**Kick-off: felling and loading grapple head for energy wood**

Contractors who thin young forest for chips want one attachment for a tractor or forwarder crane. It must fell small trees, strip their branches and load the stems, without a change of tool. We plan 60 heads a year. Cost matters: this is a mid-priced attachment.

**Work**
- Fell standing stems of 60 to 150 mm, and load bundles up to 175 mm across.
- Leave stumps no higher than 100 mm on flat ground.
- Complete a cut within 2 s.
- Strip branches along any length of stem while the crane holds it.
- Lay down a felled tree of 150 kg with its centre of mass 3.5 m out from the head. Raise a 150 kg stem from level to upright with its centre 1.5 m out.
- Turn under power by half a turn each way.

**Carrier**
- The boom's tip takes an 80 mm wide link on 35 mm pins.
- Oil: 40 l/min at 18 MPa, never above 20 MPa, on one pressure and one return line. Two double-acting crane functions are also free.
- Power: 24 V behind a 7.5 A fuse.

**Limits**
- With rotator and link, 290 kg.
- No more than 2.1 m from the boom-tip pin to the lowest point when carried between trees.
- A torn hose or a lost power supply must not drop a tree.
- It works in snow, mud and brushwood, and gets pushed against the ground. Wearing faces must be adjustable or replaceable in the field.

We are a small steel fabrication shop. At this volume there is no money for casting patterns or forging dies.

**Design reasoning**

**What the tree asks of the head**

A standing stem is upright; a stem on the pile is level. The head hangs on free pins, so it needs its own powered tilt of about 90°. Raising the stem takes 150 kg x 9.81 x 1.5 m = 2.2 kNm. Laying down the tree puts 150 x 9.81 x 3.5 = 5.15 kNm on the same joint.

I take 85 kN as the force to shear a 150 mm stem. That is an estimate still to be tested, above all in frozen wood. The oil supply is worth 12 kW, so every cylinder trades force against time.

**Shear or saw, stroke or rollers**

A chain saw cuts with less force, but needs a motor, chain oil and clean wood, and this cut is made in snow and grit. The wood goes to the chipper, so a split end does no harm. I choose a guillotine.

Feed rollers would strip without pauses. They would also add motors and roller arms beside the grapple that loading needs anyway, and mass is short. Instead the grapple pulls the stem through fixed-edge knives in 500 mm steps. Two holding arms keep the stem while the grapple goes back for a new grip.

**One line for the stem**

From the top come the rotator, a deck with the holding arms, a sliding column, and a tilting lower frame with jaws and blade. With the frame tilted up 90°, the crown of its throat lies at y = 125 mm. The deck's back plate and back knife touch the same line, so a stem runs straight through all three.

A welded back knife could only be reground in the field, so this one is screwed to two seats behind it. Stripping presses it down onto the deck; the four M8 screws only keep it in place.

**The slide**

A 120 x 80 x 6 mm beam hangs from the deck and the column runs on it. The 50/30 cylinder inside pushes 1,963 mm² x 18 MPa = 35 kN, or 39 kN at 20 MPa. A 150 mm stem lies 245 mm from the beam's axis, so the beam carries 9.6 kNm, about 180 MPa. Its weld to the deck takes that in every hard stroke, so the weld's fatigue life must be worked out.

At full stroke the wide bronze pads are 246 mm apart and carry 39 kN each, roughly 10 MPa. A 600 mm stroke in the same column would leave 146 mm and 66 kN. I stay at 500. A 1 mm shim lies under each pad, and more shims take up wear.

**Tilt**

The 63/35 cylinder pulls with 2,155 mm² x 18 MPa = 38.8 kN. Its lever is never below 69 mm, which gives 2.7 kNm; I rate it at 2.5. A 50/30 cylinder would give 1.6 kNm and fail the lift.

While stripping, 39.3 kN acts 210 mm from the tilt pin: 8.2 kNm. The cylinder's counterbalance valve relieves at 33 MPa and holds 8.4 kNm upright. That is only 2% more, within the valve's tolerance; the 80/40 cylinder proposed below would hold 13.5. Close to the 95° end it holds only 7.5, so stripping belongs at upright.

**Jaws that are also the anvil**

The blade pushes the stem into the jaws. One 100/50 cylinder drives the right jaw, and two links turn the left jaw with it, so the two close together. Separate cylinders could close unevenly. The drive gives 9.4 kNm for the pair at its shortest lever.

For the cut, check valves lock the cylinder up to 35 MPa, or 275 kN. A 50 mm lever pin keeps the bearing stress in the 15 mm claws to 183 MPa at most; a 35 mm pin would put 262 MPa there. The narrow jaw is 118 mm wide and passes between tines 144 mm apart.

**Blade**

Two 63/25 cylinders pull a 12 mm plate with a wear steel knife. They give 2 x 2,626 mm² x 18 MPa = 94.5 kN and need 1.4 s for 180 mm. With 50/25 cylinders the force is 53 kN, too little. With 80/25 the cut takes 2.4 s, too long.

The edge travels from 5 mm above the throat's crown to 25 mm past a 150 mm stem. The cylinders pull in front of the plate, so two ribs stiffen it against the offset. Folded boxes guard the rod ends. The rod pins' nipples stand 15 mm proud of them, on the face that meets the ground, so a welded ring 18 mm high stands round each.

**Holding arms and rotator**

Each arm has a 40/22 cylinder and closes with at least 0.77 kNm. Its curved knife sweeps the stem onto the back plate, and the two knives cross one above the other. Sprung fingers fold to slip past a new stem.

The rotator is bought: 830 Nm at 18 MPa, with bearings for 45 kN. Head and tree hang with under 5 kN. A level tree with its centre 3.5 m out has at least 1,840 kg m² of inertia, so half a turn takes 5 s or more.

**Oil, hoses and current**

The carrier offers too few crane functions to work everything directly. Four solenoid valves on a manifold under the hood serve stroke, tilt, jaws and blade. The two free crane functions drive the rotator and, through its shaft, the arms.

The jaw and blade hoses run down a duct behind the beam and leave by a slot in each side. Loops outside allow for tilt and cut. Four coils at 30 W draw 5 A.

Springs centre the valves when power goes. Valves built into the tilt, jaw, arm and stroke cylinders keep the load if a hose tears.

**Making sixty a year**

Most pieces are laser-cut S355 plate, welded; this needs no dies. Wear steel goes where wood or pads rub hardest, or where plates need its strength: knives and the arm plates behind them, tines, claws, timing links, the lower frame's rear plate, and the column's front and partition. All but the back knife is welded, with preheat. Welding pulls plates out of line, so pivot bores are reamed or bored afterwards.

Pins are turned from 42CrMo4, induction hardened and ground. Pads and blade guides are milled. The hood and guards are folded. Cylinders, valves, rotator, link, bushes and fittings are bought.

**Assembly and service**

The back knife is screwed to its seats, the stroke cylinder is pinned in the beam and the arms go on the deck. The column, with its mouth pads in place, slides up over the beam. The tail pads follow from below, then the cylinder's foot pin.

Valves and wiring come next, then the complete lower frame on its tilt pin, the rotator, the link and the hoses. The hood goes on with four M6 screws, and the hose guards are wound on last. Hubs, slides and working pins have grease nipples.

**Check against the brief**

- Stems of 60 to 150 mm: grip range met, since the shut jaws hold 50 mm and the throat is 200 mm wide. Shearing is to be tested: 94.5 kN against an estimated 85.
- Bundles of 175 mm: met for loading, in the same throat. The knife only just reaches their far side, so they are not for cutting.
- Stump: met, 90 mm from cut to the rings round the rod pins.
- Cut time: met without load, 1.4 s. At 85 kN only 1.8 MPa is left for losses in valve and hoses, so the loaded time is to be worked out and tested.
- Stripping any length: met in 500 mm steps. Knife quality is to be tested, and so are the jaws' grip on the bark under the full 39 kN and the deck's strength at its drain slot, where it relies on the rotator's flange.
- Laying down 150 kg at 3.5 m: the tilt holds it down to level, 5.3 kNm against 5.15, which leaves 3% to brake it. Missed at the last 5° below level, where the cylinder holds 4.9 kNm; the tree must touch down first. It needs an 80/40 cylinder, 3,770 mm² x 33 MPa x 69 mm = 8.6 kNm, which is slower and heavier; its pins and lugs must be worked out for 166 kN, against 103 now, and its thicker barrel kept clear of the stem and the duct's hoses. Upright, such a tree has its centre above the free crane pins, so it tips the head as it goes down; that swing is to be tested. The link needs brakes on both pins, sized for this tree.
- Raising 150 kg at 1.5 m: met, 2.5 kNm against 2.2.
- Half a turn each way: met by the rotator, which is endless. The supply hoses set that limit; their reach both ways is to be tested.
- Link, oil and 24 V supply: met, with an 80 mm link on 35 mm pins, one pressure line relieved at 20 MPa, one return line, and 5 A behind the 7.5 A fuse.
- Hanging length: met, about 1.89 m with the stroke closed.
- Mass: missed. I estimate 333 kg with the 9 kg crane fork, so about 324 kg on the brief's terms. I see no cheap way to shed 34 kg, and the open changes add more: will the buyer accept it?
- Torn hose or lost power: provided for by the cylinder valves; to be tested.
- Field adjustment: met for the slide, by shims, and for the blade guides and the back knife, which unscrew. The other knives, the tines and the claws are welded and can only be reground in place, so I offer blade, arms and jaws as complete spares that change on their pins. That meets the need for them too. The back plate and the frame's throat, where stems also slide, are welded and have no spare: missed until they get screwed wear plates. The rod pins must come out before the jaws do.
- Snow, mud and brushwood: to be tested.
- Cost: not costed. Bought parts and shop hours must be priced before release.

I see two weak spots. At a friction of 0.3 the locked jaws should hold about 92 kN of cut, less than the blade's 105 kN at 20 MPa, so a jammed blade can force them open. They need a 110/50 cylinder, with claws, links, pins and frame worked out for its 333 kN; its barrel is too thick to lie between the links, now 119 mm apart, so links, tines and frame plates must be set wider. That cylinder holds 92 x 1.1² = 111 kN, only 6% above the blade, so the friction is to be tested on wet and frozen bark. The blade hoses have little spare length at full tilt, and their loops stand out where branches can catch them. They need more length, to be worked out, and steel hoops over the loops.

Next:
1. Work out and draw the larger tilt and jaw cylinders, the link's brakes, the wear plates, and the longer blade hoses with their hoops; the model that follows lacks them.
2. Release it only with all of them made, the beam weld's life and the cost worked out, the open tests passed and the mass accepted.
3. Get the buyer's answer on mass.

design.py (build123d, millimetres) builds the pieces and their assembly, and ends with product, the parts list, where each made piece names the folder of its shop programs. Its other words: bodies: what moves as one, the first standing still; joins: how the copies of a body hold; joints: a tree, each at 0 in the pose drawn; stops: copies that meet at the end of a range; loops: pins that close a linkage; springs: their two ends; cables: drawn only; order: each copy with the way it comes from, and how far; show: about six seconds of the product at work; stands: false if it is held, hung or bolted down; mounted: what a wall, door or bench holds; part_of: the larger machine; in_place: wound, tied or threaded where it sits; yearly: how many are made in a year; spec: the ratings, loads, sizes and flows of such a product; drives: what moves each axis; tools: tool points with their payload. Part 1 of 4:

FILE: design.py
"""Energy wood grapple head: rotator, stroke column, holding arms, tilting grapple and guillotine."""
import math

from build123d import *

# x runs across the head, y from the blade to the back, z rises from the jaws' tips as it hangs with the stroke closed.

# ---------------------------------------------------------------- pins, bushes, threads
PIVOT_D, PIN_D, LEVER_D = 35, 25, 50  # main pivots; cylinder and arm pins; the pin of the jaws' lever
PIN_PLAY, END_PLAY, SLOT_PLAY = 0.08, 0.7, 0.8  # off the pin's diameter; under a circlip; at a keeper
CIRCLIPS = {PIN_D: (23.9, 1.2, 3, 4.4), PIVOT_D: (33, 1.5, 3.9, 5.6), LEVER_D: (47, 2, 5.1, 6.9)}  # DIN 471: groove, thickness, width, lug
PIN_ENDS = {PIN_D: 5, PIVOT_D: 6, LEVER_D: 7}  # from the far lug's face to the end of a headed pin
KEEPER_L, KEEPER_W, KEEPER_T, KEEPER_PITCH = 76, 26, 8, 50  # axle holder after DIN 15058
KEEPER_SLOT, KEEPER_PLAY, KEEPER_END = 6, 0.2, 16  # how deep it lies in the pin; how far the pin stands out
HUB_D, HUB_BORE, HUB_L = 60, 42, 185
ARM_HUB_D, ARM_HUB_BORE, ARM_HUB_L = 45, 32, 135
BUSH_L, BUSH_FLANGE, BUSH_PRESS = 35, 2, 0.06
EYE_BUSH_D, LEVER_BUSH_D = 28, 58
BOSS_D, BOSS_L, COLLAR_L = 50, 25, 10
WELD_GAP, EDGE_BREAK = 0.2, 0.8  # a hub in its cut hole; chamfers on turned pieces
M6, M6_CLEAR, M8, M8_CLEAR = 6, 6.6, 8, 9
NIPPLE_THREAD, NIPPLE_DEPTH, GREASE_WAY, CROSS_WAY, CROSS_WAY_UP = 6, 9, 5, 4, 3
PIN_RING_D, PIN_RING_BORE, PIN_RING_L = 52, 44, 18  # keeps the ground off a rod pin's head and nipple
G38, G38_PITCH, G12, G12_PITCH, PORT_DEPTH = 16.66, 1.337, 20.96, 1.814, 14  # ISO 228 ports
ELBOW_RISE, ELBOW_SPOUT, TEE_RISE, BANJO_HEAD = 26, 52, 50, 7
SINK_R, SINK_H = 1.12, 0.62  # an ISO 10642 head, in diameters of its screw

# ---------------------------------------------------------------- deck and rotator
DECK_Z, DECK_T, DECK_FRONT, DECK_HALF, DECK_WING, DECK_TAB = 1400, 18, -114, 172, 203, -124
DECK_TOP = DECK_Z + DECK_T
ROTATOR_H, ROTATOR_D, ROTATOR_PCD, ROTATOR_BOLT = 281, 148, 173, 16
FLANGE_D, FLANGE_H, FLANGE_SEAT, FLANGE_PAD = 204, 46, 29, 106
FLANGE_PORT_Y, FLANGE_PORT_Z = 32, 22
FORK_GAP, FORK_W, FORK_EAR = 81, 131, 34
FORK_PORT_X, FORK_PORT_Y, FORK_PORT_Z = (-45, -15, 15, 45), -60, 192
STATOR_Z, STATOR_H, VANE_ROTOR_D, SHAFT_D = 116, 29, 84, 60
SWAY_Z = DECK_TOP + ROTATOR_H
LINK_L, LINK_W, LINK_SWING = 150, 80, 60
SWING_Z = SWAY_Z + LINK_L
CHEEK_T, CRANE_PLATE_T, CRANE_PLATE_Z = 25, 10, SWING_Z + 55  # weld-on fork for the boom's tip
COUPLING_L, COUPLING_Y = 85, 20
ROTATOR_COUPLINGS = [(-135, COUPLING_Y), (-135, -COUPLING_Y), (-95, COUPLING_Y), (-95, -COUPLING_Y)]
SUPPLY_COUPLINGS, CRANE_PLUG = [(150, -COUPLING_Y), (185, COUPLING_Y)], (143, COUPLING_Y)
RIM_T, RIM_H, RIM_HALF, RIM_BACK = 10, 52, 120, 107
BACK_Y, BACK_T, BACK_HALF = 125, 10, 196  # the face that the stems lean on
CREST_END, CREST_H, CREST_FLAT = 48, 97, 105
STRIP_T, STRIP_BEVEL, STRIP_LAND = 8, 30, 1  # the three delimbing knives
BACK_KNIFE_R, BACK_KNIFE_ARC, BACK_KNIFE_H = 90, 130, 100
BACK_SEATS, BACK_SEAT_ARC, BACK_SEAT_T, BACK_SEAT_H, BACK_SCREWS = (18, BACK_KNIFE_ARC - 18), 28, 12, 80, (22, 60)  # the seats' middles along the knife's arc; the screws' heights

# ---------------------------------------------------------------- holding arms
ARM_X, ARM_Y, ARM_Z, ARM_SET, ARM_SWING = 120, 190, 1305, 8, 95
ARM_L, ARM_T, ARM_GAP, ARM_LEVER = 154, 12, 80, 54
ARM_KNIFE_R, ARM_KNIFE_ARC, ARM_KNIFE_H, ARM_KNIFE_DROP = 140, 62, 55, 15  # sweeps in a stem of 60 to 175 mm and holds it on the back plate
ARM_KNIFE_OFF, ARM_KNIFE_SET, ARM_KNIFE_ROOT = 172, 133, 13  # its centre from the arm's pin; its root round from that line
ARM_H = ARM_GAP + 2 * ARM_T
ARM_ROOM, SHELF_T = 140, 15
SHELF_TOP = ARM_Z - ARM_ROOM / 2
ARM_ANCHOR, PIN_ACCESS = (140, -70), 36
WEB_FROM, WEB_TO, WEB_Y, WEB_T = 66, 132, -28, 8
FINGER_T, FINGER_Z, FINGER_FOLD, SLEEVE_D, SLEEVE_L = 25, 10, 45, 44, 78
SPRING_WIRE, SPRING_R, SPRING_PITCH, SPRING_WIND, SPRING_LEG, SPRING_Z = 5, 25.5, 8.4, 1870, 62, -36.8
SPRING_PIN_D, SPRING_PIN_L = 8, 40

# ---------------------------------------------------------------- column and stroke
COLUMN_W, WALL, COLUMN_FRONT = 150, 6, -100
MOUTH_Z, FOOT_Z, NIPPLE_SLOT = 1390, 580, 16
TAPER_FOOT, TAPER_TOP, DUCT_TOP = (35, 630), (112, 1062), 1130
DUCT_COVER_L, DUCT_NOTCH = 160, (44, 70)  # the tilt cylinder's hoses leave by the notches
SLOT_Y, SLOT_Z, SLOT_W, SLOT_L = 32, 805, 42, 96  # the hoses leave here
BEAM_W, BEAM_D, BEAM_R, BEAM_Y, TAIL_Z, STROKE = 120, 80, 12, -45, 590, 500
PAD_W, WIDE_PAD_W, PAD_L, PAD_T, PAD_PITCH, PAD_SINK = BEAM_D - 2 * BEAM_R, BEAM_W - 2 * BEAM_R, 50, 7.5, 30, 1
SHIM_T, PAD_PLAY = 1, 0.5  # one shim under each pad as built; more take up the wear
PAD_GAP, PAD_SINK_R = SHIM_T + PAD_T + PAD_PLAY, SINK_R * M6 + PAD_SINK
PAD_GROOVE_Y, PAD_GROOVE_W, PAD_GROOVE_H, PAD_GROOVE_END = 16, 5, 1.5, 2.5  # spreads the grease across the running face
MOUTH_PAD_Z, WIDE_MOUTH_PAD_Z, TAIL_PAD_Z, PAD_ACCESS = 1310, 1363, 617, 20  # the wide pads bear the stem's moment, 246 apart at full stroke
PARTITION_Y = BEAM_Y + BEAM_D / 2 + PAD_GAP
STROKE_FOOT_Z, STROKE_HEAD_Z, STROKE_PORT_X, STROKE_PORT_Y, STROKE_PORT_S = 535, 1358, 46, 40, 30
STUD_D, STUD_L = 24, 12
GREASE_X, GREASE_Z, GREASE_BOSS_D, GREASE_BOSS_L = 43, 712, 30, 14  # the tail pads' grooves pass the nipples at 79 mm of stroke
BUFFER_Z, BUFFER_D, BUFFER_H = 685, 50, 13

# ---------------------------------------------------------------- hood, valves, wiring
HOOD_T, HOOD_R, HOOD_TOP, HOOD_HALF, HOOD_BACK, HOOD_BACK_TOP = 3, 4, 1397, 172, -60, 1380
FACE_Y, FACE_HALF, FACE_TOP, FACE_FOOT, CORNER_Y = -250, 140, 1366, 1168, -215
COLLAR_Y, COLLAR_HALF, COLLAR_TOP, COLLAR_FOOT, BROW_Y = -160, 82, 1064, 1036, -172
CHIN_SLOPE = math.degrees(math.atan2(FACE_FOOT - COLLAR_TOP, COLLAR_Y - FACE_Y))
HOOD_SCREW_X, HOOD_SCREW_Y, COLLAR_SCREW_Z, CHIN_SCREW = 120, -190, 1048, 20
SEAT_T, SEAT_THREAD, STAY_W, STAY_FROM = 20, 14, 30, 8
LID_TOP, LID_HALF, LID_FRONT = HOOD_TOP - HOOD_T, 164, -205
BLOCK_W, BLOCK_D, BLOCK_H, BLOCK_Z = 132, 58, 208, 1268  # the manifold and all on it
BLOCK_FACE = COLUMN_FRONT - STUD_L - BLOCK_D
STATION_PITCH, BLOCK_BOLT_X, BLOCK_BOLT_BORE, BLOCK_BOLT_SINK = 48, 45, 15, 18
STATIONS = [STATION_PITCH * k for k in (1.5, 0.5, -0.5, -1.5)]  # stroke, tilt, jaws, blade
VALVE_BOLTS = [(-21.5, -15.5), (19, -16.25), (19, 16.25), (-21.5, 15.5)]  # ISO 4401-03
VALVE_AB, VALVE_PT, OIL_WAY = 8.75, 10.4, 7  # ISO 4401-03
VALVE_SEAT, VALVE_BOLT, VALVE_THREAD, PLUG_X, PLUG_OUT, PLUG_H = 36, 5, 11, 58, 76, 58
GALLERY_X, GALLERY_DEPTH, GALLERY_D, GALLERY_L, SERVICE_DEPTH = 21, 31, 17, 196, 13
RELIEF_THREAD, RELIEF_NOSE, RELIEF_DEPTH, WAY_SLANT = 20, 12, 20, 13
SUPPLY_Y, SUPPLY_Z, SUPPLY_SPOUT, SUPPLY_HOLE, SUPPLY_HEADING = BLOCK_FACE + GALLERY_DEPTH, 1446, 62, 34, -65
SUPPLY_RISE = SUPPLY_Z - BLOCK_Z - BLOCK_H / 2
SOCKET_X, SOCKET_THREAD, SOCKET_L = -80, 20, 8
SWITCH_X, SWITCH_Y, SWITCH_Z, SWITCH_D, SWITCH_L = 148, -113, DECK_Z - 5, 12, 50  # set to its gap with the stroke closed
BOX_W, BOX_H, BOX_D, BOX_WALL, BOX_Z, BOX_SCREW_X, BOX_SEAL_T = 126, 74, 40, 3, 1126, 52, 1
BOX_POSTS = [(x, y) for x in (-56, 56) for y in (-30.5, 30.5)]
GLAND_THREAD, GLAND_Y, GLAND_Z, GLAND_L = 20, 13, 24, 26
BOARD_W, BOARD_H, BOARD_R, BOARD_T, BOARD_Z, BOARD_HOLE = 90, 62, 3, 1.6, 8, 3.2
BOARD_HOLES = [(x, y) for x in (-40, 40) for y in (-26, 26)]
POLE_PITCH, TERMINAL_X, COIL_TERMINAL_Y, SWITCH_TERMINAL_Y, CONTROL_TERMINAL = 3.5, 38, 7, -14, (-20, -6)  # the middles of the rows
HOSE_D, ARM_HOSE_D, SUPPLY_D, SUPPLY_LAY, ROTATOR_LAY, WRAP, LEAD_D, CONTROL_D = 13, 15, 25, 15, 10, 1.6, 5, 11

# ---------------------------------------------------------------- tilt
TILT_Y, TILT_Z, TILT_RANGE, TILT_LEVER, TILT_SET = -10, 460, (-5, 95), 110, -48
TILT_ANCHOR, ANCHOR_LUG_T, TILT_LUG_T = (72, 865), 12, 20  # the cylinder lies 16 below the stem's path
STUB_AT, STUB_D, STUB_LOBE = (12, 362), 50, 32  # carry the tilt lugs' torque into the hangers
NARROW_EYE, WIDE_EYE = 25, 63

# ---------------------------------------------------------------- lower frame and jaws
PLATE_T, FRAME_FRONT, JAW_ROOM = 15, -240, 190
FRAME_BACK = FRAME_FRONT + PLATE_T
REAR_Y, JAW_Y = FRAME_BACK + JAW_ROOM, FRAME_BACK + JAW_ROOM / 2
PIVOT_GRIP = JAW_ROOM + 2 * PLATE_T
JAW_X, JAW_Z, JAW_RANGE = 180, 365, (0, 93)  # shut, they grip a stem of 50 mm
ARCH_R, ARCH_Z, FRAME_TOP, FRAME_HALF, WING_TOP, SADDLE_Z = 100, 225, 685, 138, 395, 400
HORN_CENTRE, HORN_R, HORN_LAND, EDGE_ANGLE = (75, 45), 187, 5, 45
HANGER_FOOT, STOP_Y, STOP_TOP, STOP_H, STOP_T = 512, -143, 690, 55, 12
JAW_ANCHOR, ANCHOR_LOBE, REAR_LOBE, STUB_L = (-200, 445), 45, 36, (JAW_ROOM - ARM_H) / 2
JAW_LEVER, JAW_LEVER_SET, JAW_CRANK, JAW_CRANK_SET, LEVER_LOBE = 100, 136, 88, -125, 40
WIDE_JAW, NARROW_JAW, TINE_LAND, CRANK_SINK = 174, 118, 5, 4  # the crank pin's head lies flush, to pass the rod pin
TINE_CENTRE, TINE_R = (25, -290), 199
CLAW_CENTRE, CLAW_R, BAND_T, BAND_FROM, BAND_TO = (-115, -233), 228, 8, 18, -24
CLAW_KNEE, CLAW_TOE_IN, CLAW_BEND_R, CLAW_K = -245, 17, 2 * PLATE_T, 0.43
TIMING_T, TIMING_W, TIMING_GAP, RUNG_D, CRANK_LOBE = 12, 24, NARROW_JAW + 1, 55, 31
SHOULDER_T, SHOULDER_R, SHOULDER_TOP, SHOULDER_FRONT, SHOULDER_KNEE, SHOULDER_FOOT = 6, 8, HANGER_FOOT + 6, -170, -216, (-256, 428)

# ---------------------------------------------------------------- guillotine
BLADE_Y, BLADE_T, BLADE_HALF, BLADE_RANGE = -265, 12, 116, (-75, 105)
EDGE_Z, BLADE_BEVEL, EDGE_LAND, SEAM_END, SEAM_TOP = 255, 30, 0.5, 374, 397
BLADE_HOLES, BLADE_HOLE_D = [(x, z) for x in (-52, 52) for z in (422, 634)], 7
RAM_X, EAR_Z, EAR_R, ROD_PIN_Z = 176, 707, 29, 290
RAM_Y = BLADE_Y - 1 - NARROW_EYE / 2
EAR_T, EAR_GAP, EAR_IN, EAR_WEB_X, CROSSBAR_HALF, CROSSBAR_T = 12, NARROW_EYE + 2, 50, 114, 140, 10
EAR_GRIP = EAR_T + EAR_GAP + BLADE_T
RIB_X, RIB_T, RIB_KNEE, RIB_FOOT = 91, 10, 540, 385  # the ribs carry the moment of the cylinders, which pull in front of the plate
GUIDE_IN, GUIDE_W, GUIDE_D, GUIDE_L, GUIDE_Z, GUIDE_PLAY = 103, 33, 35, 278, 420, 1  # play for rolled plate, paint and the weld's bow
GUIDE_GROOVE, GUIDE_LIP = BLADE_HALF + GUIDE_PLAY - GUIDE_IN, FRAME_FRONT - BLADE_Y - BLADE_T / 2  # the groove's depth, and its middle above the seat
GUIDE_SCREW_X, GUIDE_SCREWS, GUIDE_THREAD, DRIVER_HOLE = 126, (-130, -108, 108, 130), 18, 20  # from its middle, clear of the jaw cylinder and the shoulder
GUIDE_NIPPLES = [(GUIDE_GROOVE / 2, y) for y in (-80, 80)]
GUARD_T, GUARD_R, GUARD_Y, GUARD_IN, GUARD_TOP, GUARD_KNEE, GUARD_RIB_X = 8, 10, -325, 121, 437, 255, 218
GUARD_OUT_TOP, GUARD_OUT_FOOT, GUARD_RIB_Z = 298, (318, 302), 275

# ---------------------------------------------------------------- cylinders, as ordered: each bottoms at the ends of its joint's range
# A port is its distance from the base pin and its angle about the axis; a pipe runs from the second to the rod's side.
BLADE_RAM = dict(bore=63, rod=25, tube=73, closed=312, stroke=180, neck=30, nose=32, base_eye=(50, NARROW_EYE, PIN_D), rod_eye=(50, NARROW_EYE, PIN_D), ports=((46, 0), (80, 0)), boss=9)
TILT_RAM = dict(bore=63, rod=35, tube=75, closed=324, stroke=170, neck=26, nose=40, base_eye=(48, NARROW_EYE, PIN_D), rod_eye=(50, WIDE_EYE, PIN_D), ports=((43, -20), (43, -160)), boss=7)
JAW_RAM = dict(bore=100, rod=50, tube=115, closed=308, stroke=146, neck=44, nose=56, base_eye=(66, JAW_ROOM - 1, PIVOT_D), rod_eye=(78, NARROW_JAW - 2 * PLATE_T - 1, LEVER_D), ports=((56, -90), (56, -62)), boss=7, nipple=(160, 60))
ARM_RAM = dict(bore=40, rod=22, tube=50, closed=220, stroke=81, neck=26, nose=48, base_eye=(40, ARM_ROOM - 1, PIN_D), rod_eye=(40, ARM_GAP - 1, PIN_D), ports=((58, 0), (96, 0)), boss=9, nipple=(135, 0))
STROKE_RAM = dict(bore=50, rod=30, tube=60, closed=823, stroke=STROKE, neck=48, nose=177, base_eye=(44, 116, PIN_D), rod_eye=(44, 104, PIN_D), ports=())
RAM_BASE, RAM_PISTON, BLADE_PORT_CLOCK = 12, 25, 135

LOW = (Align.CENTER, Align.CENTER, Align.MIN)
HIGH = (Align.CENTER, Align.CENTER, Align.MAX)


# ================================================================ drawing aids
def polar(length, angle, centre=(0, 0)):
    return (centre[0] + length * math.cos(math.radians(angle)), centre[1] + length * math.sin(math.radians(angle)))


def turned(point, angle):
    return polar(math.hypot(*point), math.degrees(math.atan2(point[1], point[0])) + angle)


def lobe(x, y, radius):
    """In a profile: the outline wraps a circle about (x, y); a negative radius is a hollow."""
    return (x, y, 0, radius)


def profile(*spots):
    """A face, anticlockwise through corners (x, y), rounded corners (x, y, radius) and lobes."""
    spots = [(Vector(s[0], s[1]), *s[2:], 0, 0)[:3] for s in spots]
    lines = []
    for (a, _, ra), (b, _, rb) in zip(spots, spots[1:] + spots[:1]):
        out = (b - a).normalized().rotate(Axis.Z, -math.degrees(math.acos((ra - rb) / (b - a).length)))
        lines.append([a + out * ra, b + out * rb, out.rotate(Axis.Z, 90)])
    arcs = []
    for (_, round_off, radius), before, after in zip(spots, lines[-1:] + lines, lines):
        if round_off:
            back = round_off * math.tan(math.radians(before[2].get_angle(after[2]) / 2))
            before[1], after[0] = before[1] - before[2] * back, after[0] + after[2] * back
        if round_off or radius:
            arcs.append(Edge.make_tangent_arc(before[1], before[2], after[0]))
    face = Face(Wire.combine([Edge.make_line(a, b) for a, b, _ in lines] + arcs)[0])
    return face if face.normal_at().Z > 0 else -face


def both_sides(*half):
    """The right half of an outline, from its foot to its top, and its mirror image back down."""
    return (*half, *((-s[0], *s[1:]) for s in reversed(half) if s[0]))


def datum(u, v):
    """A sketch plane on which the head's point (u, v) is the piece's origin."""
    return Plane(origin=(-u, -v, 0))


def holes(d, *places):
    with Locations(*places):
        Circle(d / 2, mode=Mode.SUBTRACT)


def drill(d, depth):
    """A drilled hole with its point, down from each location."""
    add(Solid.revolve(Face(Wire.make_polygon([(0, 0, d), (d / 2, 0, d), (d / 2, 0, -depth), (0, 0, -depth - 0.3 * d)])), 360, Axis.Z), mode=Mode.SUBTRACT)


def folded(panels, thickness, radius, relieved=(), seam=0.6):
    """Sheet metal from its outside panels, each anticlockwise as seen from outside.
    A panel is bent from the first panel that it touches; where it meets others, an open corner is left for welding.
    The free edges in relieved, each a pair of corners, stand back to clear the flanges beside them."""
    panels = [[Vector(*p) for p in panel] for panel in panels]
    normals = [sum((a.cross(b) for a, b in zip(p, p[1:] + p[:1])), Vector()).normalized() for p in panels]
    sides = {(tuple(a), tuple(b)): (i, k) for i, p in enumerate(panels) for k, (a, b) in enumerate(zip(p, p[1:] + p[:1]))}
    backs, bends = [[(thickness + 1) * ({tuple(a), tuple(b)} in [set(edge) for edge in relieved]) for a, b in zip(p, p[1:] + p[:1])] for p in panels], {}
    for (a, b), (i, k) in sides.items():
        j, m = sides.get((b, a), (-1, 0))
        if j > i:
            along = (Vector(b) - Vector(a)).normalized()
            angle = math.atan2(normals[i].cross(normals[j]).dot(along), normals[i].dot(normals[j]))
            outside = radius + thickness if angle > 0 else radius
            backs[i][k] = backs[j][m] = abs(math.tan(angle / 2)) * (thickness if j in bends else outside) + seam * (j in bends)
            bends.setdefault(j, (i, k, m, along, angle, outside))
    flats = []
    for p, n, back in zip(panels, normals, backs):
        inward = [n.cross(b - a).normalized() for a, b in zip(p, p[1:] + p[:1])]
        flats.append([])
        for k, corner in enumerate(p):
            u, v, c = inward[k - 1], inward[k], inward[k - 1].dot(inward[k])
            flats[-1].append(corner + (u * (back[k - 1] - c * back[k]) + v * (back[k] - c * back[k - 1])) / (1 - c * c))
    solids = [Solid.extrude(Face(Wire.make_polygon(flat)), n * -thickness) for flat, n in zip(flats, normals)]
    for j, (i, k, m, along, angle, outside) in bends.items():
        start, n = flats[i][k], normals[i]
        first = max(0, (flats[j][(m + 1) % len(flats[j])] - start).dot(along))
        last = min((flats[i][(k + 1) % len(flats[i])] - start).dot(along), (flats[j][m] - start).dot(along))
        a, b = start + along * first, start + along * last
        edge = Face(Wire.make_polygon([a, b, b - n * thickness, a - n * thickness]))
        solids.append(Solid.revolve(edge, abs(math.degrees(angle)), Axis(start - n * math.copysign(outside, angle), along * math.copysign(1, angle))))
    return solids[0].fuse(*solids[1:], tol=1e-4).clean()


def edge_bevel(centre, radius, land):
    """What the wheel takes off a hollow edge of a plate, leaving a land at its underside."""
    rise = PLATE_T - land
    return Solid.make_cone(radius, radius + rise / math.tan(math.radians(EDGE_ANGLE)), rise, Plane(origin=(*centre, land)))


# ================================================================ points worked out from the sizes
TILT_PIN = polar(TILT_LEVER, TILT_SET, (TILT_Y, TILT_Z))
LEVER_PIN = polar(JAW_LEVER, JAW_LEVER_SET, (JAW_X, JAW_Z))
CRANK_PIN = polar(JAW_CRANK, JAW_CRANK_SET, (-JAW_X, JAW_Z))
TIMING_L = math.dist(LEVER_PIN, CRANK_PIN)
ARM_LEVER_AT = polar(ARM_LEVER, -ARM_SWING / 2 - ARM_SET)
ARM_ROD_PIN, FINGER_PIN = polar(ARM_LEVER, -ARM_SWING / 2, (ARM_X, ARM_Y)), polar(ARM_L, ARM_SET, (ARM_X, ARM_Y))
SPRING_PIN_AT = turned((SPRING_R + (SPRING_WIRE + SPRING_PIN_D) / 2, SPRING_LEG - 8), SPRING_WIND - 90)
TAPER = math.degrees(math.atan2(TAPER_TOP[0] - TAPER_FOOT[0], TAPER_TOP[1] - TAPER_FOOT[1]))
PIVOT_KEEPER = PIVOT_D / 2 - KEEPER_SLOT + KEEPER_W / 2  # from a pin's axis to its keeper's
PAD_SCREWS = (-PAD_PITCH / 2, PAD_PITCH / 2)
ARM_KNIFE_CENTRE = polar(ARM_KNIFE_OFF, ARM_KNIFE_SET)
ARM_KNIFE_FROM = ARM_KNIFE_SET - 180 + ARM_KNIFE_ROOT
KEEPER_SCREWS = (-KEEPER_PITCH / 2, KEEPER_PITCH / 2)
BLOCK_BOLTS = [(x, z) for x in (-BLOCK_BOLT_X, BLOCK_BOLT_X) for z in (-STATION_PITCH, STATION_PITCH)]
CLAW_ALLOWANCE = math.radians(CLAW_TOE_IN) * (CLAW_BEND_R + CLAW_K * PLATE_T)
CHIN_L = math.hypot(FACE_FOOT - COLLAR_TOP, COLLAR_Y - FACE_Y)


# ================================================================ crane fork
def make_crane_cheek():
    with BuildPart() as cheek:
        with BuildSketch():
            add(profile(*both_sides(lobe(0, 0, FORK_EAR), (45, CRANE_PLATE_Z - SWING_Z))))
            holes(PIVOT_D, (0, 0))
        extrude(amount=CHEEK_T)
    return cheek.part


def make_crane_plate():  # carries the couplings where the head's hoses end
    with BuildPart() as plate:
        with BuildSketch():
            add(profile((-165, -55, 20), (215, -55, 20), (215, 55, 20), (-165, 55, 20)))
            holes(G12, *ROTATOR_COUPLINGS, *SUPPLY_COUPLINGS)
            holes(SOCKET_THREAD, CRANE_PLUG)
        extrude(amount=CRANE_PLATE_T)
    return plate.part


# ================================================================ deck
def make_deck():
    with BuildPart() as deck:
        with BuildSketch():
            add(profile(*both_sides((RIM_HALF + 4, DECK_FRONT, 6), (RIM_HALF + 14, DECK_TAB, 6), (DECK_HALF, DECK_TAB, 10), (DECK_HALF, 40, 30), (DECK_WING, 85, 20), (DECK_WING, BACK_Y + 22, 10),
                                    lobe(ARM_X, ARM_Y, 32), lobe(0, BACK_Y + BACK_KNIFE_R, -BACK_KNIFE_R))))
            with Locations((0, 34)):  # drains the rotator's seat
                RectangleRounded(110, 54, 24, mode=Mode.SUBTRACT)
            with PolarLocations(ROTATOR_PCD / 2, 6):
                Circle(ROTATOR_BOLT / 2, mode=Mode.SUBTRACT)
            holes(PIN_D, *((s * x, y) for s in (-1, 1) for x, y in ((ARM_X, ARM_Y), ARM_ANCHOR)))
            holes(PIN_ACCESS, ARM_ROD_PIN, (-ARM_ROD_PIN[0], ARM_ROD_PIN[1]))  # for the rods' pins and their nipples
        extrude(amount=DECK_T)
    return deck.part


def make_rim_front():
    with BuildPart() as rim:
        with BuildSketch():
            Rectangle(2 * RIM_HALF, RIM_H, align=(Align.CENTER, Align.MIN))
        extrude(amount=RIM_T)
    return rim.part


def make_rim_side():
    with BuildPart() as rim:
        with BuildSketch():  # the arch lets the rotator's lower elbows through
            add(profile((DECK_FRONT + RIM_T, 0), (-68, 0), (-68, 40, 12), (56, 40, 12), (56, 0), (RIM_BACK, 0), (RIM_BACK, RIM_H, 42), (DECK_FRONT + RIM_T, RIM_H)))
        extrude(amount=RIM_T)
    return rim.part


def make_crest():
    with BuildPart() as crest:
        with BuildSketch():
            add(profile(*both_sides((DECK_WING - 2, 0), (DECK_WING - 2, CREST_END, 6), (CREST_FLAT, CREST_H, 20))))
        extrude(amount=BACK_T)
    return crest.part


def delimbing_knife(radius, arc, height):
    """A rolled strip about the centre of its curve, from +x anticlockwise; its edge is on top, against the stem."""
    rise = (STRIP_T - STRIP_LAND) / math.tan(math.radians(STRIP_BEVEL))
    with BuildPart() as knife:
        with BuildSketch(Plane.XZ):
            add(profile((radius, 0), (radius + STRIP_T, 0), (radius + STRIP_T, height - rise), (radius + STRIP_LAND, height), (radius, height)))
        revolve(axis=Axis.Z, revolution_arc=arc)
    return knife.part


def back_knife_screws():
    """On the back knife's inner face, two at each seat, facing the stem."""
    return [Plane(origin=(*polar(BACK_KNIFE_R, angle), z), x_dir=(0, 0, 1), z_dir=(*polar(-1, angle), 0)) for angle in BACK_SEATS for z in BACK_SCREWS]


def make_back_knife():  # stands behind the crest
    with BuildPart() as knife:
        add(delimbing_knife(BACK_KNIFE_R, BACK_KNIFE_ARC, BACK_KNIFE_H))
        with Locations(*back_knife_screws()):
            CounterSinkHole(M8_CLEAR / 2, SINK_R * M8, counter_sink_angle=90)
    return knife.part


def make_back_knife_seat():  # a rolled strip about the centre of the knife's curve, from +x anticlockwise
    inner, middle = BACK_KNIFE_R + STRIP_T, BACK_SEAT_ARC / 2
    with BuildPart() as seat:
        with BuildSketch(Plane.XZ):
            with Locations((inner, 0)):
                Rectangle(BACK_SEAT_T, BACK_SEAT_H, align=Align.MIN)
        revolve(axis=Axis.Z, revolution_arc=BACK_SEAT_ARC)
        with Locations(*(Plane(origin=(*polar(inner + BACK_SEAT_T, middle), z), x_dir=(0, 0, 1), z_dir=(*polar(1, middle), 0)) for z in BACK_SCREWS)):
            Hole(M8 / 2)
    return seat.part


def make_back_plate():
    with BuildPart() as plate:
        with BuildSketch(datum(0, ARM_Z)):
            add(profile(*both_sides((BACK_HALF, SHELF_TOP), (BACK_HALF, DECK_Z))))
            with Locations((-157, ARM_Z), (157, ARM_Z)):  # for the arm cylinders' rods
                RectangleRounded(50, ARM_GAP + 6, 6, mode=Mode.SUBTRACT)
        extrude(amount=BACK_T)
    return plate.part


def make_shelf():
    with BuildPart() as shelf:
        with BuildSketch(datum(ARM_X, ARM_Y)):
            inner, outer = ARM_ANCHOR[0] - 26, ARM_ANCHOR[0] + 26
            add(profile(lobe(*ARM_ANCHOR, 26), (outer, 55, 10), (210, 55, 18), (210, BACK_Y + 22, 10), lobe(ARM_X, ARM_Y, 32), (80, BACK_Y - BACK_T - 5, 6), (inner, BACK_Y - BACK_T - 5, 10)))
            holes(PIN_D, (ARM_X, ARM_Y), ARM_ANCHOR)
            holes(PIN_ACCESS, ARM_ROD_PIN)
        extrude(amount=SHELF_T)
    return shelf.part


def make_beam():  # hangs from the deck's underside
    with BuildPart() as beam:
        with BuildSketch():
            RectangleRounded(BEAM_W, BEAM_D, BEAM_R)
            RectangleRounded(BEAM_W - 2 * WALL, BEAM_D - 2 * WALL, BEAM_R - WALL, mode=Mode.SUBTRACT)
        extrude(amount=TAIL_Z - DECK_Z)
        with BuildSketch(Plane.YZ):
            with Locations((0, STROKE_HEAD_Z - DECK_Z)):
                Circle(PIN_D / 2)
        extrude(amount=BEAM_W, both=True, mode=Mode.SUBTRACT)
        with BuildSketch(Plane.YZ, Plane.XZ):
            with Locations(*((x, TAIL_PAD_Z - DECK_Z) for x in PAD_SCREWS)):
                Circle(M6 / 2)
        extrude(amount=BEAM_W, both=True, mode=Mode.SUBTRACT)
    return beam.part


def grease_spot(width):
    """Where the grease comes through a pad; on a wide one it clears the manifold's fittings."""
    return (GREASE_X if width == WIDE_PAD_W else 0, PAD_GROOVE_Y)


def wear_pad(width, tapped):  # as wide as the beam's flat, so that it bears at the corners
    with BuildPart() as pad:
        Box(width, PAD_L, PAD_T, align=LOW)
        chamfer(pad.edges().group_by(Axis.Z)[-1], 1)
        with BuildSketch(Plane.XY.offset(PAD_T)):
            with Locations((0, PAD_GROOVE_Y)):
                SlotOverall(width - 2 * PAD_GROOVE_END, PAD_GROOVE_W)
        extrude(amount=-PAD_GROOVE_H, mode=Mode.SUBTRACT)
        with Locations(*((x, 0, PAD_T) for x in PAD_SCREWS)):
            if tapped:
                Hole(M6 / 2)
            else:
                CounterSinkHole(M6_CLEAR / 2, PAD_SINK_R, counter_sink_angle=90)
        if tapped:
            with Locations((*grease_spot(width), PAD_T)):
                Hole(CROSS_WAY / 2)
    return pad.part


def pad_shim(width):
    with BuildPart() as shim:
        with BuildSketch():
            RectangleRounded(width, PAD_L, 2)
            holes(M6_CLEAR, *((x, 0) for x in PAD_SCREWS))
            holes(CROSS_WAY, grease_spot(width))
        extrude(amount=SHIM_T)
    return shim.part


def make_shim():
    return pad_shim(PAD_W)


def make_wide_shim():
    return pad_shim(WIDE_PAD_W)


def make_mouth_pad():
    return wear_pad(PAD_W, tapped=True)


def make_wide_mouth_pad():
    return wear_pad(WIDE_PAD_W, tapped=True)


def make_tail_pad():
    return wear_pad(PAD_W, tapped=False)


def make_wide_tail_pad():
    return wear_pad(WIDE_PAD_W, tapped=False)


# ================================================================ holding arms
def arm_side(*inner_edge):
    with BuildSketch() as flat:
        add(profile(lobe(0, 0, 32), lobe(*ARM_LEVER_AT, 25), (WEB_FROM + 4, -42, 12), lobe(ARM_L, 0, 42), *inner_edge))
        holes(ARM_HUB_D + WELD_GAP, (0, 0))
        holes(PIN_D, ARM_LEVER_AT, (ARM_L, 0))
    return flat.sketch


def make_arm_plate():
    with BuildPart() as plate:
        extrude(arm_side(), amount=ARM_T)
    return plate.part


def make_horn_plate():  # the arm's other plate; its horn backs the knife
    seat, end = ARM_KNIFE_R + STRIP_T, ARM_KNIFE_FROM + ARM_KNIFE_ARC
    with BuildPart() as plate:
        with BuildSketch():
            add(arm_side((72, 48, 40), (*polar(seat + 44, end - 22, ARM_KNIFE_CENTRE), 150), (*polar(seat + 9, end, ARM_KNIFE_CENTRE), 5), polar(ARM_KNIFE_R, end, ARM_KNIFE_CENTRE),
                         polar(ARM_KNIFE_R, ARM_KNIFE_FROM - 1, ARM_KNIFE_CENTRE)))
            with BuildSketch(mode=Mode.SUBTRACT):  # the knife's seat
                add(profile(ARM_KNIFE_CENTRE, *(polar(2 * seat, angle, ARM_KNIFE_CENTRE) for angle in (ARM_KNIFE_FROM, end + 5))))
                with Locations(ARM_KNIFE_CENTRE):
                    Circle(seat, mode=Mode.INTERSECT)
        extrude(amount=ARM_T)
    return plate.part


def make_arm_knife():
    return delimbing_knife(ARM_KNIFE_R, ARM_KNIFE_ARC, ARM_KNIFE_H)


def make_arm_web():
    with BuildPart() as web:
        with BuildSketch():
            Rectangle(WEB_TO - WEB_FROM, ARM_GAP)
        extrude(amount=WEB_T)
    return web.part


def make_finger():
    heel = WEB_TO - ARM_L  # bears on the web's end; the tail meets the web's face when the finger has folded
    tail = [turned((x, WEB_Y), -FINGER_FOLD) for x in (-40, heel + 2)]
    with BuildPart() as finger:
        with BuildSketch():
            add(profile((heel, WEB_Y + 6), (heel, WEB_Y - 10), (40, WEB_Y - 10, 40), (108, 62, 170), (90, 172, 3), (80, 172, 3), (64, 84, 140), (8, 36, 30), (-30, 30, 20), *tail))
            holes(SLEEVE_D + WELD_GAP, (0, 0))
            holes(SPRING_PIN_D, SPRING_PIN_AT)
        extrude(amount=FINGER_T)
    return finger.part


def make_finger_spring():
    with BuildPart() as spring:
        with BuildLine():
            coil = Helix(SPRING_PITCH, SPRING_PITCH * SPRING_WIND / 360, SPRING_R)
        with BuildSketch(Plane.XZ):
            with Locations((SPRING_R, 0)):
                Circle(SPRING_WIRE / 2)
        sweep(path=coil, is_frenet=True)
        for end in spring.faces().filter_by(GeomType.PLANE):  # the legs
            extrude(end, amount=SPRING_LEG)
    return spring.part


# ================================================================ column
def make_column_side():
    back = PARTITION_Y + WALL
    with BuildPart() as side:
        with BuildSketch(datum(TILT_Y, TILT_Z)):
            add(profile((COLUMN_FRONT, MOUTH_Z), (COLUMN_FRONT, 572, 12), lobe(TILT_Y, TILT_Z, 42), (*TAPER_FOOT, 200), (*TAPER_TOP, 6), (back, DUCT_TOP, 20), (back, MOUTH_Z)))
            holes(HUB_D + WELD_GAP, (TILT_Y, TILT_Z))
            holes(PIN_D, (BEAM_Y, STROKE_FOOT_Z))
            holes(M6_CLEAR, *((BEAM_Y + y, MOUTH_PAD_Z) for y in PAD_SCREWS))
            holes(PAD_ACCESS, *((BEAM_Y + y, TAIL_PAD_Z) for y in PAD_SCREWS))
            holes(NIPPLE_THREAD, (BEAM_Y, MOUTH_PAD_Z + PAD_GROOVE_Y), (BEAM_Y, GREASE_Z))
            holes(PIN_ACCESS, TILT_ANCHOR)  # lets the tilt cylinder's pin in
            with Locations((BEAM_Y, MOUTH_Z)):  # for the beam pin's nipple
                SlotCenterToCenter(2 * (MOUTH_Z - STROKE_HEAD_Z), NIPPLE_SLOT, 90, mode=Mode.SUBTRACT)
            with Locations((SLOT_Y, SLOT_Z)):
                RectangleRounded(SLOT_W, SLOT_L, 12, mode=Mode.SUBTRACT)
        extrude(amount=WALL)
    return side.part


def column_wall(top):
    with BuildSketch(datum(0, FOOT_Z)) as wall:
        add(profile(*both_sides((COLUMN_W / 2 - WALL, FOOT_Z), (COLUMN_W / 2 - WALL, top))))
        holes(M6_CLEAR, *((x, WIDE_MOUTH_PAD_Z) for x in PAD_SCREWS))
        holes(PAD_ACCESS, *((x, TAIL_PAD_Z) for x in PAD_SCREWS))
        holes(NIPPLE_THREAD, (-GREASE_X, WIDE_MOUTH_PAD_Z + PAD_GROOVE_Y))
    return wall.sketch


def make_column_front():
    with BuildPart() as wall:
        extrude(column_wall(LID_TOP), amount=WALL)
        with Locations(*((x, GREASE_Z - FOOT_Z, WALL) for x in (-GREASE_X, GREASE_X))):
            Hole(GREASE_WAY / 2)
        with Locations(*((x, BOX_Z - FOOT_Z, WALL) for x in (-BOX_SCREW_X, BOX_SCREW_X))):
            Hole(VALVE_BOLT / 2)
    return wall.part


def make_partition():  # between the beam and the hose duct
    with BuildPart() as wall:
        extrude(column_wall(MOUTH_Z), amount=WALL)
        with Locations((-GREASE_X, GREASE_Z - FOOT_Z, WALL)):
            Hole(NIPPLE_THREAD / 2)
    return wall.part


def make_duct_cover():  # takes the tilt cylinder's force from the lugs to the column's sides
    half, (x, y) = COLUMN_W / 2 - WALL, DUCT_NOTCH
    with BuildPart() as cover:
        with BuildSketch():
            add(profile(*both_sides((x, -DUCT_COVER_L), (x, -y, 10), (half, -y), (half, 0))))
        extrude(amount=WALL)
    return cover.part


def make_anchor_lug():  # for the tilt cylinder
    under_cover = [polar(WALL + length, -90 - TAPER, polar(WALL, 180 - TAPER, TAPER_TOP)) for length in (DUCT_COVER_L, DUCT_COVER_L - 70)]
    with BuildPart() as lug:
        with BuildSketch(datum(*TILT_ANCHOR)):
            add(profile((PARTITION_Y + WALL, TILT_ANCHOR[1] - 20), lobe(*TILT_ANCHOR, 25), *under_cover, (PARTITION_Y + WALL, TILT_ANCHOR[1] + 95)))
            holes(PIN_D, TILT_ANCHOR)
        extrude(amount=ANCHOR_LUG_T)
    return lug.part


def make_lid():
    with BuildPart() as lid:
        with BuildSketch(datum(0, COLUMN_FRONT)):
            add(profile(*both_sides((LID_HALF, LID_FRONT, 10), (LID_HALF, COLUMN_FRONT, 10))))
            holes(SUPPLY_HOLE, (-GALLERY_X, SUPPLY_Y), (GALLERY_X, SUPPLY_Y))
            holes(SOCKET_THREAD, (SOCKET_X, SUPPLY_Y))
            holes(SWITCH_D, (SWITCH_X, SWITCH_Y))
            holes(M6, (-HOOD_SCREW_X, HOOD_SCREW_Y), (HOOD_SCREW_X, HOOD_SCREW_Y))
        extrude(amount=WALL)
    return lid.part


def make_hood_seat():
    with BuildPart() as seat:
        Box(2 * COLLAR_HALF - 6, COLUMN_FRONT - COLLAR_Y - HOOD_T, SEAT_T, align=(Align.CENTER, Align.MIN, Align.CENTER))
        with Locations(Plane.XZ):
            Hole(M6 / 2, SEAT_THREAD)
    return seat.part


def make_hood_stay():  # lies behind the hood's chin
    with BuildPart() as stay:
        with BuildSketch():
            slope = math.radians(CHIN_SLOPE)
            foot = CHIN_SCREW - CHIN_L - (COLLAR_TOP + HOOD_T * math.cos(slope) - COLLAR_SCREW_Z - SEAT_T / 2) / math.sin(slope)  # stands on the seat
            add(profile(*both_sides((STAY_W / 2, foot), (STAY_W / 2, CHIN_SCREW - STAY_FROM, 6))))
            holes(M6, (0, 0))
        extrude(amount=WALL)
    return stay.part


def chin_plane():
    """On the outside of the hood's lower facet, at its screw; from the top of the column's front."""
    y, z = polar(CHIN_SCREW, -CHIN_SLOPE, (FACE_Y, FACE_FOOT))
    return Plane(origin=(0, y - COLUMN_FRONT, z - HOOD_TOP), x_dir=(1, 0, 0), z_dir=(0, *polar(1, -90 - CHIN_SLOPE)))


def make_hood():  # its open corners are welded shut and dressed; the beads are left off
    waist = FACE_FOOT - (CORNER_Y - FACE_Y) * math.tan(math.radians(CHIN_SLOPE))
    corners = dict(
        a=(FACE_HALF, FACE_Y, FACE_TOP), b=(FACE_HALF, FACE_Y, FACE_FOOT), c=(HOOD_HALF, CORNER_Y, HOOD_TOP), d=(HOOD_HALF, CORNER_Y, waist),
        e=(HOOD_HALF, HOOD_BACK, waist), f=(HOOD_HALF, HOOD_BACK, HOOD_BACK_TOP), g=(COLLAR_HALF, COLLAR_Y, COLLAR_TOP), h=(COLLAR_HALF, HOOD_BACK, COLLAR_TOP),
        i=(COLLAR_HALF, COLLAR_Y, COLLAR_FOOT), j=(HOOD_HALF - 12, BROW_Y, HOOD_TOP))
    points = {name: (s * x, y - COLUMN_FRONT, z - HOOD_TOP) for k, (x, y, z) in corners.items() for name, s in ((k, 1), (k.upper(), -1))}  # capitals lie on the left
    panels = "BbaA", "AacC", "CcjJ", "BDGgdb", "GIig", "bdca", "ACDB", "defc", "CFED", "ghed", "DEHG"  # face, brow, its flange, chin, collar, corners, sides, undersides
    with BuildPart() as hood:
        add(folded([[points[k] for k in panel] for panel in panels], HOOD_T, HOOD_R, [(points[a], points[b]) for a, b in ("cj", "CJ", "gi", "GI")]))
        with Locations(*((x, HOOD_SCREW_Y - COLUMN_FRONT, 0) for x in (-HOOD_SCREW_X, HOOD_SCREW_X)), chin_plane(), Plane.XZ.shift_origin((0, 0, COLLAR_SCREW_Z - HOOD_TOP)).offset(COLUMN_FRONT - COLLAR_Y)):
            Hole(M6_CLEAR / 2, HOOD_T + 1)
    return hood.part


def make_manifold():  # the valves' face is z = 0, y is up
    up = Plane(origin=(0, BLOCK_H / 2, -GALLERY_DEPTH), x_dir=(1, 0, 0), z_dir=(0, 1, 0))
    with BuildPart() as block:
        Box(BLOCK_W, BLOCK_H, BLOCK_D, align=HIGH)
        with Locations(*BLOCK_BOLTS):
            CounterBoreHole(M8_CLEAR / 2, BLOCK_BOLT_BORE / 2, BLOCK_BOLT_SINK)
        with Locations(*((x, y + v) for y in STATIONS for x, v in VALVE_BOLTS)):
            Hole(VALVE_BOLT / 2, VALVE_THREAD + 3)
        for s in (-1, 1):  # pressure and the A ports on the left, return and the B ports on the right
            with Locations(up * Location((s * GALLERY_X, 0))):
                CounterBoreHole(GALLERY_D / 2, G12 / 2, PORT_DEPTH + 5, GALLERY_L)
            for y in STATIONS:
                with Locations((s * VALVE_AB, y)):
                    drill(OIL_WAY, SERVICE_DEPTH + OIL_WAY / 2)
                with Locations(Plane(origin=(s * BLOCK_W / 2, y, -SERVICE_DEPTH), z_dir=(s, 0, 0))):
                    CounterBoreHole(OIL_WAY / 2, G38 / 2, PORT_DEPTH + 4, BLOCK_W / 2 - VALVE_AB)
                with Locations(Plane(origin=(0, y + s * VALVE_PT, 0), z_dir=(-s * WAY_SLANT, 0, GALLERY_DEPTH))):
                    drill(OIL_WAY, GALLERY_DEPTH + 2)
        with Locations(Plane(origin=(-BLOCK_W / 2, 0, -GALLERY_DEPTH), z_dir=(-1, 0, 0))):  # the relief cartridge bridges the galleries
            CounterBoreHole(RELIEF_NOSE / 2, RELIEF_THREAD / 2, RELIEF_DEPTH, BLOCK_W / 2 + GALLERY_X)
    return block.part


def make_board():
    with BuildPart() as board:
        with BuildSketch():
            RectangleRounded(BOARD_W, BOARD_H, BOARD_R)
            holes(BOARD_HOLE, *BOARD_HOLES)
        extrude(amount=BOARD_T)
    return board.part


# ================================================================ lower frame
def make_frame_plate():
    with BuildPart() as plate:
        with BuildSketch(datum(0, JAW_Z)):
            horn = lobe(*HORN_CENTRE, -HORN_R), (HORN_CENTRE[0] + HORN_R, 38, 4), (277, 38, 6), (296, 115, 200), (276, 225, 60), (276, 265, 10), (324, 292, 8), (310, WING_TOP, 6)
            add(profile(lobe(0, ARCH_Z, -ARCH_R), *horn, (226, WING_TOP, 10), (FRAME_HALF, 470, 30), (FRAME_HALF, FRAME_TOP, 12), (-FRAME_HALF, FRAME_TOP, 12), (-FRAME_HALF, 496, 20),
                        lobe(*JAW_ANCHOR, ANCHOR_LOBE), (-250, WING_TOP, 10), *both_sides(*horn)[len(horn):]))
            with Locations((0, 528)):
                RectangleRounded(166, 260, 40, mode=Mode.SUBTRACT)
            holes(PIVOT_D, (-JAW_X, JAW_Z), (JAW_X, JAW_Z), JAW_ANCHOR)
            holes(PIN_D, (-RAM_X, ROD_PIN_Z), (RAM_X, ROD_PIN_Z))
        extrude(amount=PLATE_T)
        with Locations(*(Location((s * GUIDE_SCREW_X, GUIDE_Z + z - JAW_Z, 0), (180, 0, 0)) for s in (-1, 1) for z in GUIDE_SCREWS)):  # the heads centre the guides
            CounterSinkHole(M8_CLEAR / 2, SINK_R * M8, counter_sink_angle=90)
        for s in (-1, 1):  # the horns' edges part brush
            add(edge_bevel((s * HORN_CENTRE[0], HORN_CENTRE[1] - JAW_Z), HORN_R, HORN_LAND), mode=Mode.SUBTRACT)
    return plate.part


def make_rear_plate():
    with BuildPart() as plate:
        with BuildSketch(datum(0, JAW_Z)):
            add(profile(lobe(0, ARCH_Z, -ARCH_R), (150, 230, 15), (226, 315, 30), (226, SADDLE_Z + 8, 36), (PIVOT_GRIP / 2 + 40, SADDLE_Z + 8, 20), (PIVOT_GRIP / 2 + 10, SADDLE_Z, 20), (-PIVOT_GRIP / 2, SADDLE_Z),
                        (-PIVOT_GRIP / 2, HANGER_FOOT), (-170, HANGER_FOOT, 10), lobe(*JAW_ANCHOR, REAR_LOBE), (-226, 315, 30), (-150, 230, 15)))
            holes(PIVOT_D, (-JAW_X, JAW_Z), (JAW_X, JAW_Z), JAW_ANCHOR)
            holes(M8, *((s * JAW_X + x, JAW_Z - PIVOT_KEEPER) for s in (-1, 1) for x in KEEPER_SCREWS), *((JAW_ANCHOR[0] + PIVOT_KEEPER, JAW_ANCHOR[1] + z) for z in KEEPER_SCREWS))
            with Locations(*((s * GUIDE_SCREW_X, GUIDE_Z + sum(GUIDE_SCREWS[:2]) / 2) for s in (-1, 1))):  # a driver reaches the guides' lower screws
                SlotCenterToCenter(GUIDE_SCREWS[1] - GUIDE_SCREWS[0], DRIVER_HOLE, 90, mode=Mode.SUBTRACT)
        extrude(amount=PLATE_T)
    return plate.part


def make_hanger():
    with BuildPart() as hanger:
        with BuildSketch(datum(TILT_Y, TILT_Z)):
            add(profile((FRAME_BACK, HANGER_FOOT), (-46, HANGER_FOOT, 30), (-46, SADDLE_Z), (REAR_Y + PLATE_T, SADDLE_Z), (REAR_Y + PLATE_T, STUB_AT[1] - STUB_LOBE), lobe(*STUB_AT, STUB_LOBE),
                        (22, SADDLE_Z + 2, 10), lobe(TILT_Y, TILT_Z, 50), (STOP_Y + 8, FRAME_TOP + 10, 10), (FRAME_BACK, FRAME_TOP - 8)))
            add(profile((-198, 542, 15), (-98, 542, 15), (-160, 655, 12), (-198, 655, 12)), mode=Mode.SUBTRACT)
            holes(PIVOT_D, (TILT_Y, TILT_Z))
            holes(M8, *((TILT_Y + y, TILT_Z - PIVOT_KEEPER) for y in KEEPER_SCREWS))
        extrude(amount=PLATE_T)
    return hanger.part


def make_stop_plate():
    with BuildPart() as plate:
        with BuildSketch():
            Rectangle(JAW_ROOM, STOP_H, align=(Align.CENTER, Align.MAX))
        extrude(amount=STOP_T)
    return plate.part


def make_tilt_lug():
    with BuildPart() as lug:
        with BuildSketch(datum(*TILT_PIN)):
            add(profile((REAR_Y + PLATE_T, STUB_AT[1] - STUB_LOBE), lobe(*STUB_AT, STUB_LOBE), lobe(*TILT_PIN, 28), (REAR_Y + PLATE_T, SADDLE_Z - 4)))
            holes(PIN_D, TILT_PIN)
        extrude(amount=TILT_LUG_T)
    return lug.part


def make_tilt_stub():
    with BuildPart() as stub:
        Cylinder(STUB_D / 2, STUB_L)
    return stub.part


def make_shoulder():
    spots = (0, 0), (SHOULDER_KNEE + PIVOT_GRIP / 2, 0), (SHOULDER_FOOT[0] + PIVOT_GRIP / 2, SHOULDER_FOOT[1] - SHOULDER_TOP)
    depth = REAR_Y + PLATE_T - SHOULDER_FRONT
    with BuildPart() as shoulder:
        add(folded([[(a[0], 0, a[1]), (a[0], depth, a[1]), (b[0], depth, b[1]), (b[0], 0, b[1])] for a, b in zip(spots, spots[1:])], SHOULDER_T, SHOULDER_R))
        with BuildSketch():  # the jaw cylinder's banjos stand in this notch
            with Locations((JAW_ANCHOR[0] + JAW_RAM["ports"][0][0] + PIVOT_GRIP / 2, 0)):
                SlotCenterToCenter(2 * (JAW_Y - SHOULDER_FRONT), 36, 90)
        extrude(amount=-SHOULDER_T, mode=Mode.SUBTRACT)
    return shoulder.part


def root_box(hand):
    lean = (GUARD_OUT_FOOT[0] - GUARD_OUT_TOP) / (GUARD_TOP - GUARD_OUT_FOOT[1])
    a, b, c = (GUARD_IN, GUARD_Y, GUARD_TOP), (GUARD_IN, GUARD_Y, 296), (178, GUARD_Y, GUARD_KNEE)
    d, e, f = (268, GUARD_Y, GUARD_KNEE), (GUARD_OUT_FOOT[0], GUARD_Y, GUARD_OUT_FOOT[1]), (GUARD_OUT_TOP, GUARD_Y, GUARD_TOP)
    inner_y = FRAME_FRONT - GUIDE_D - 1
    panels = [
        [a, b, c, d, (277, GUARD_Y, 287), e, f],  # face
        [b, a, (GUARD_IN, inner_y, GUARD_TOP), (GUARD_IN, inner_y, b[2])],  # inner wall
        [f, e, (e[0], FRAME_FRONT, e[2]), (f[0] + lean * (GUARD_TOP - WING_TOP), FRAME_FRONT, WING_TOP), (f[0], GUARD_Y + 30, GUARD_TOP)],  # outer wall
        [d, c, (238, GUARD_Y + 22, 192), (248, GUARD_Y + 22, 192)]]  # tongue
    with BuildPart() as box:
        add(folded([[(hand * (x - RAM_X), y - GUARD_Y, z - ROD_PIN_Z) for x, y, z in panel[::hand]] for panel in panels], GUARD_T, GUARD_R))
        with Locations(Plane.XZ):
            Hole(PIN_D / 2, GUARD_T + 1)
    return box.part


def make_right_root_box():
    return root_box(1)


def make_left_root_box():
    return root_box(-1)

def make_box_rib():
    with BuildPart() as rib:
        with BuildSketch():
            Rectangle(FRAME_FRONT - GUARD_Y - GUARD_T, 115, align=Align.MIN)
        extrude(amount=GUARD_T)
    return rib.part


def make_guide():  # lies on the frame plate with z = 0; the groove opens toward -x
    with BuildPart() as guide:
        Box(GUIDE_W, GUIDE_L, GUIDE_D, align=(Align.MIN, Align.CENTER, Align.MIN))
        with Locations((0, 0, GUIDE_LIP)):
            Box(2 * GUIDE_GROOVE, GUIDE_L, BLADE_T + 2 * GUIDE_PLAY, mode=Mode.SUBTRACT)
        with Locations(*((GUIDE_SCREW_X - GUIDE_IN, y) for y in GUIDE_SCREWS)):
            Cylinder(M8 / 2, GUIDE_THREAD + 4, align=LOW, mode=Mode.SUBTRACT)
        with Locations(*((*at, GUIDE_D) for at in GUIDE_NIPPLES)):
            Hole(NIPPLE_THREAD / 2, GUIDE_D - GUIDE_LIP)
    return guide.part


# ================================================================ jaws
def make_tine():  # of the wide left jaw
    with BuildPart() as tine:
        with BuildSketch():
            add(profile(lobe(0, 0, 44), lobe(-25, -218, 207), (-204, -334, 60), (-177, -364, 4), (-150, -345), (10, -100, 10), (16, -70, 20)))
            holes(2 * TINE_R, TINE_CENTRE)
            holes(HUB_D + WELD_GAP, (0, 0))
        extrude(amount=PLATE_T)
        with Locations((*polar(JAW_CRANK, JAW_CRANK_SET), PLATE_T)):
            CounterBoreHole(PIVOT_D / 2, HUB_BORE / 2, CRANK_SINK)
        add(edge_bevel(TINE_CENTRE, TINE_R, TINE_LAND), mode=Mode.SUBTRACT)  # bites the bark, so that the stem can't slip along
    return tine.part


def claw_blank():  # of the narrow right jaw, with its lever
    lever = polar(JAW_LEVER, JAW_LEVER_SET)
    with BuildSketch() as blank:
        add(profile(lobe(8, 2, 52), lobe(*lever, LEVER_LOBE), (-48, 0, 30), (-34, -62, 25), lobe(26, -158, -70), lobe(*CLAW_CENTRE, -CLAW_R), (73, -363), (89, -368, 5), lobe(-30, -190, 200)))
        holes(HUB_D + WELD_GAP, (0, 0))
        holes(LEVER_D, lever)
    return blank.face()


def claw(hand):
    """Bent at the knee, up for hand 1 and down for -1, so that the two claws lean toward each other."""
    knee = Axis((0, CLAW_KNEE, PLATE_T / 2 + hand * (CLAW_BEND_R + PLATE_T / 2)), (-hand, 0, 0))
    flat = Solid.extrude(claw_blank(), (0, 0, PLATE_T))
    rests = [split(flat, Plane.XZ.offset(share * CLAW_ALLOWANCE - CLAW_KNEE), mode=Mode.PRIVATE).translate((0, share * CLAW_ALLOWANCE, 0)) for share in (0, 0.5, 1)]
    cuts = [rest.faces().sort_by(Axis.Y)[-1].rotate(knee, share * CLAW_TOE_IN) for rest, share in zip(rests, (0, 0.5, 1))]
    with BuildPart() as plate:
        add(flat)
        split(bisect_by=Plane.XZ.offset(-CLAW_KNEE), keep=Keep.BOTTOM)
        loft(cuts)
        add(rests[-1].rotate(knee, CLAW_TOE_IN))
    return plate.part


def make_front_claw():
    return claw(-1)


def make_rear_claw():
    return claw(1)


def band_stations():
    """Angles about the centre of its curve, from the tip to the knee, each with the half width between the claws."""
    outside, knee = CLAW_R + BAND_T, CLAW_KNEE - CLAW_CENTRE[1]
    knee_angle = math.degrees(math.asin(knee / outside))
    return [(angle, NARROW_JAW / 2 - PLATE_T - (knee - polar(outside, angle)[1]) * math.tan(math.radians(CLAW_TOE_IN))) for angle in (BAND_TO, (BAND_TO + knee_angle) / 2, knee_angle)]


def make_claw_band():  # about the centre of its curve
    with BuildPart() as band:
        for angle, half in band_stations():
            with BuildSketch(Plane.XZ.rotated((0, 0, angle))):
                with Locations((CLAW_R, 0)):
                    Rectangle(BAND_T, 2 * half, align=(Align.MIN, Align.CENTER))
        loft()
        revolve(band.faces().sort_by(Axis.Y)[-1], Axis.Z, BAND_FROM - angle)
    return band.part


def make_timing_link():
    with BuildPart() as link:
        with BuildSketch() as flat:
            Rectangle(TIMING_L, TIMING_W)
            with Locations((-TIMING_L / 2, 0)):
                Circle(CRANK_LOBE)
            with Locations((TIMING_L / 2, 0)):
                Circle(LEVER_LOBE)
            fillet(flat.vertices().filter_by_position(Axis.X, -TIMING_L / 2, TIMING_L / 2), 20)
            holes(HUB_BORE, (-TIMING_L / 2, 0))
            holes(LEVER_BUSH_D, (TIMING_L / 2, 0))
        extrude(amount=TIMING_T)
        with Locations(Plane.YZ.offset(TIMING_L / 2 + LEVER_LOBE) * Location((0, TIMING_T / 2))):
            Hole(NIPPLE_THREAD / 2, LEVER_LOBE)
    return link.part


def make_rung():  # the tube that joins the two links round the crank pin, between the tines
    return sleeve(RUNG_D, HUB_BORE, TIMING_GAP, greased=True)


# ================================================================ guillotine
def blade_seam():
    return ThreePointArc((-BLADE_HALF, SEAM_END), (0, SEAM_TOP), (BLADE_HALF, SEAM_END))
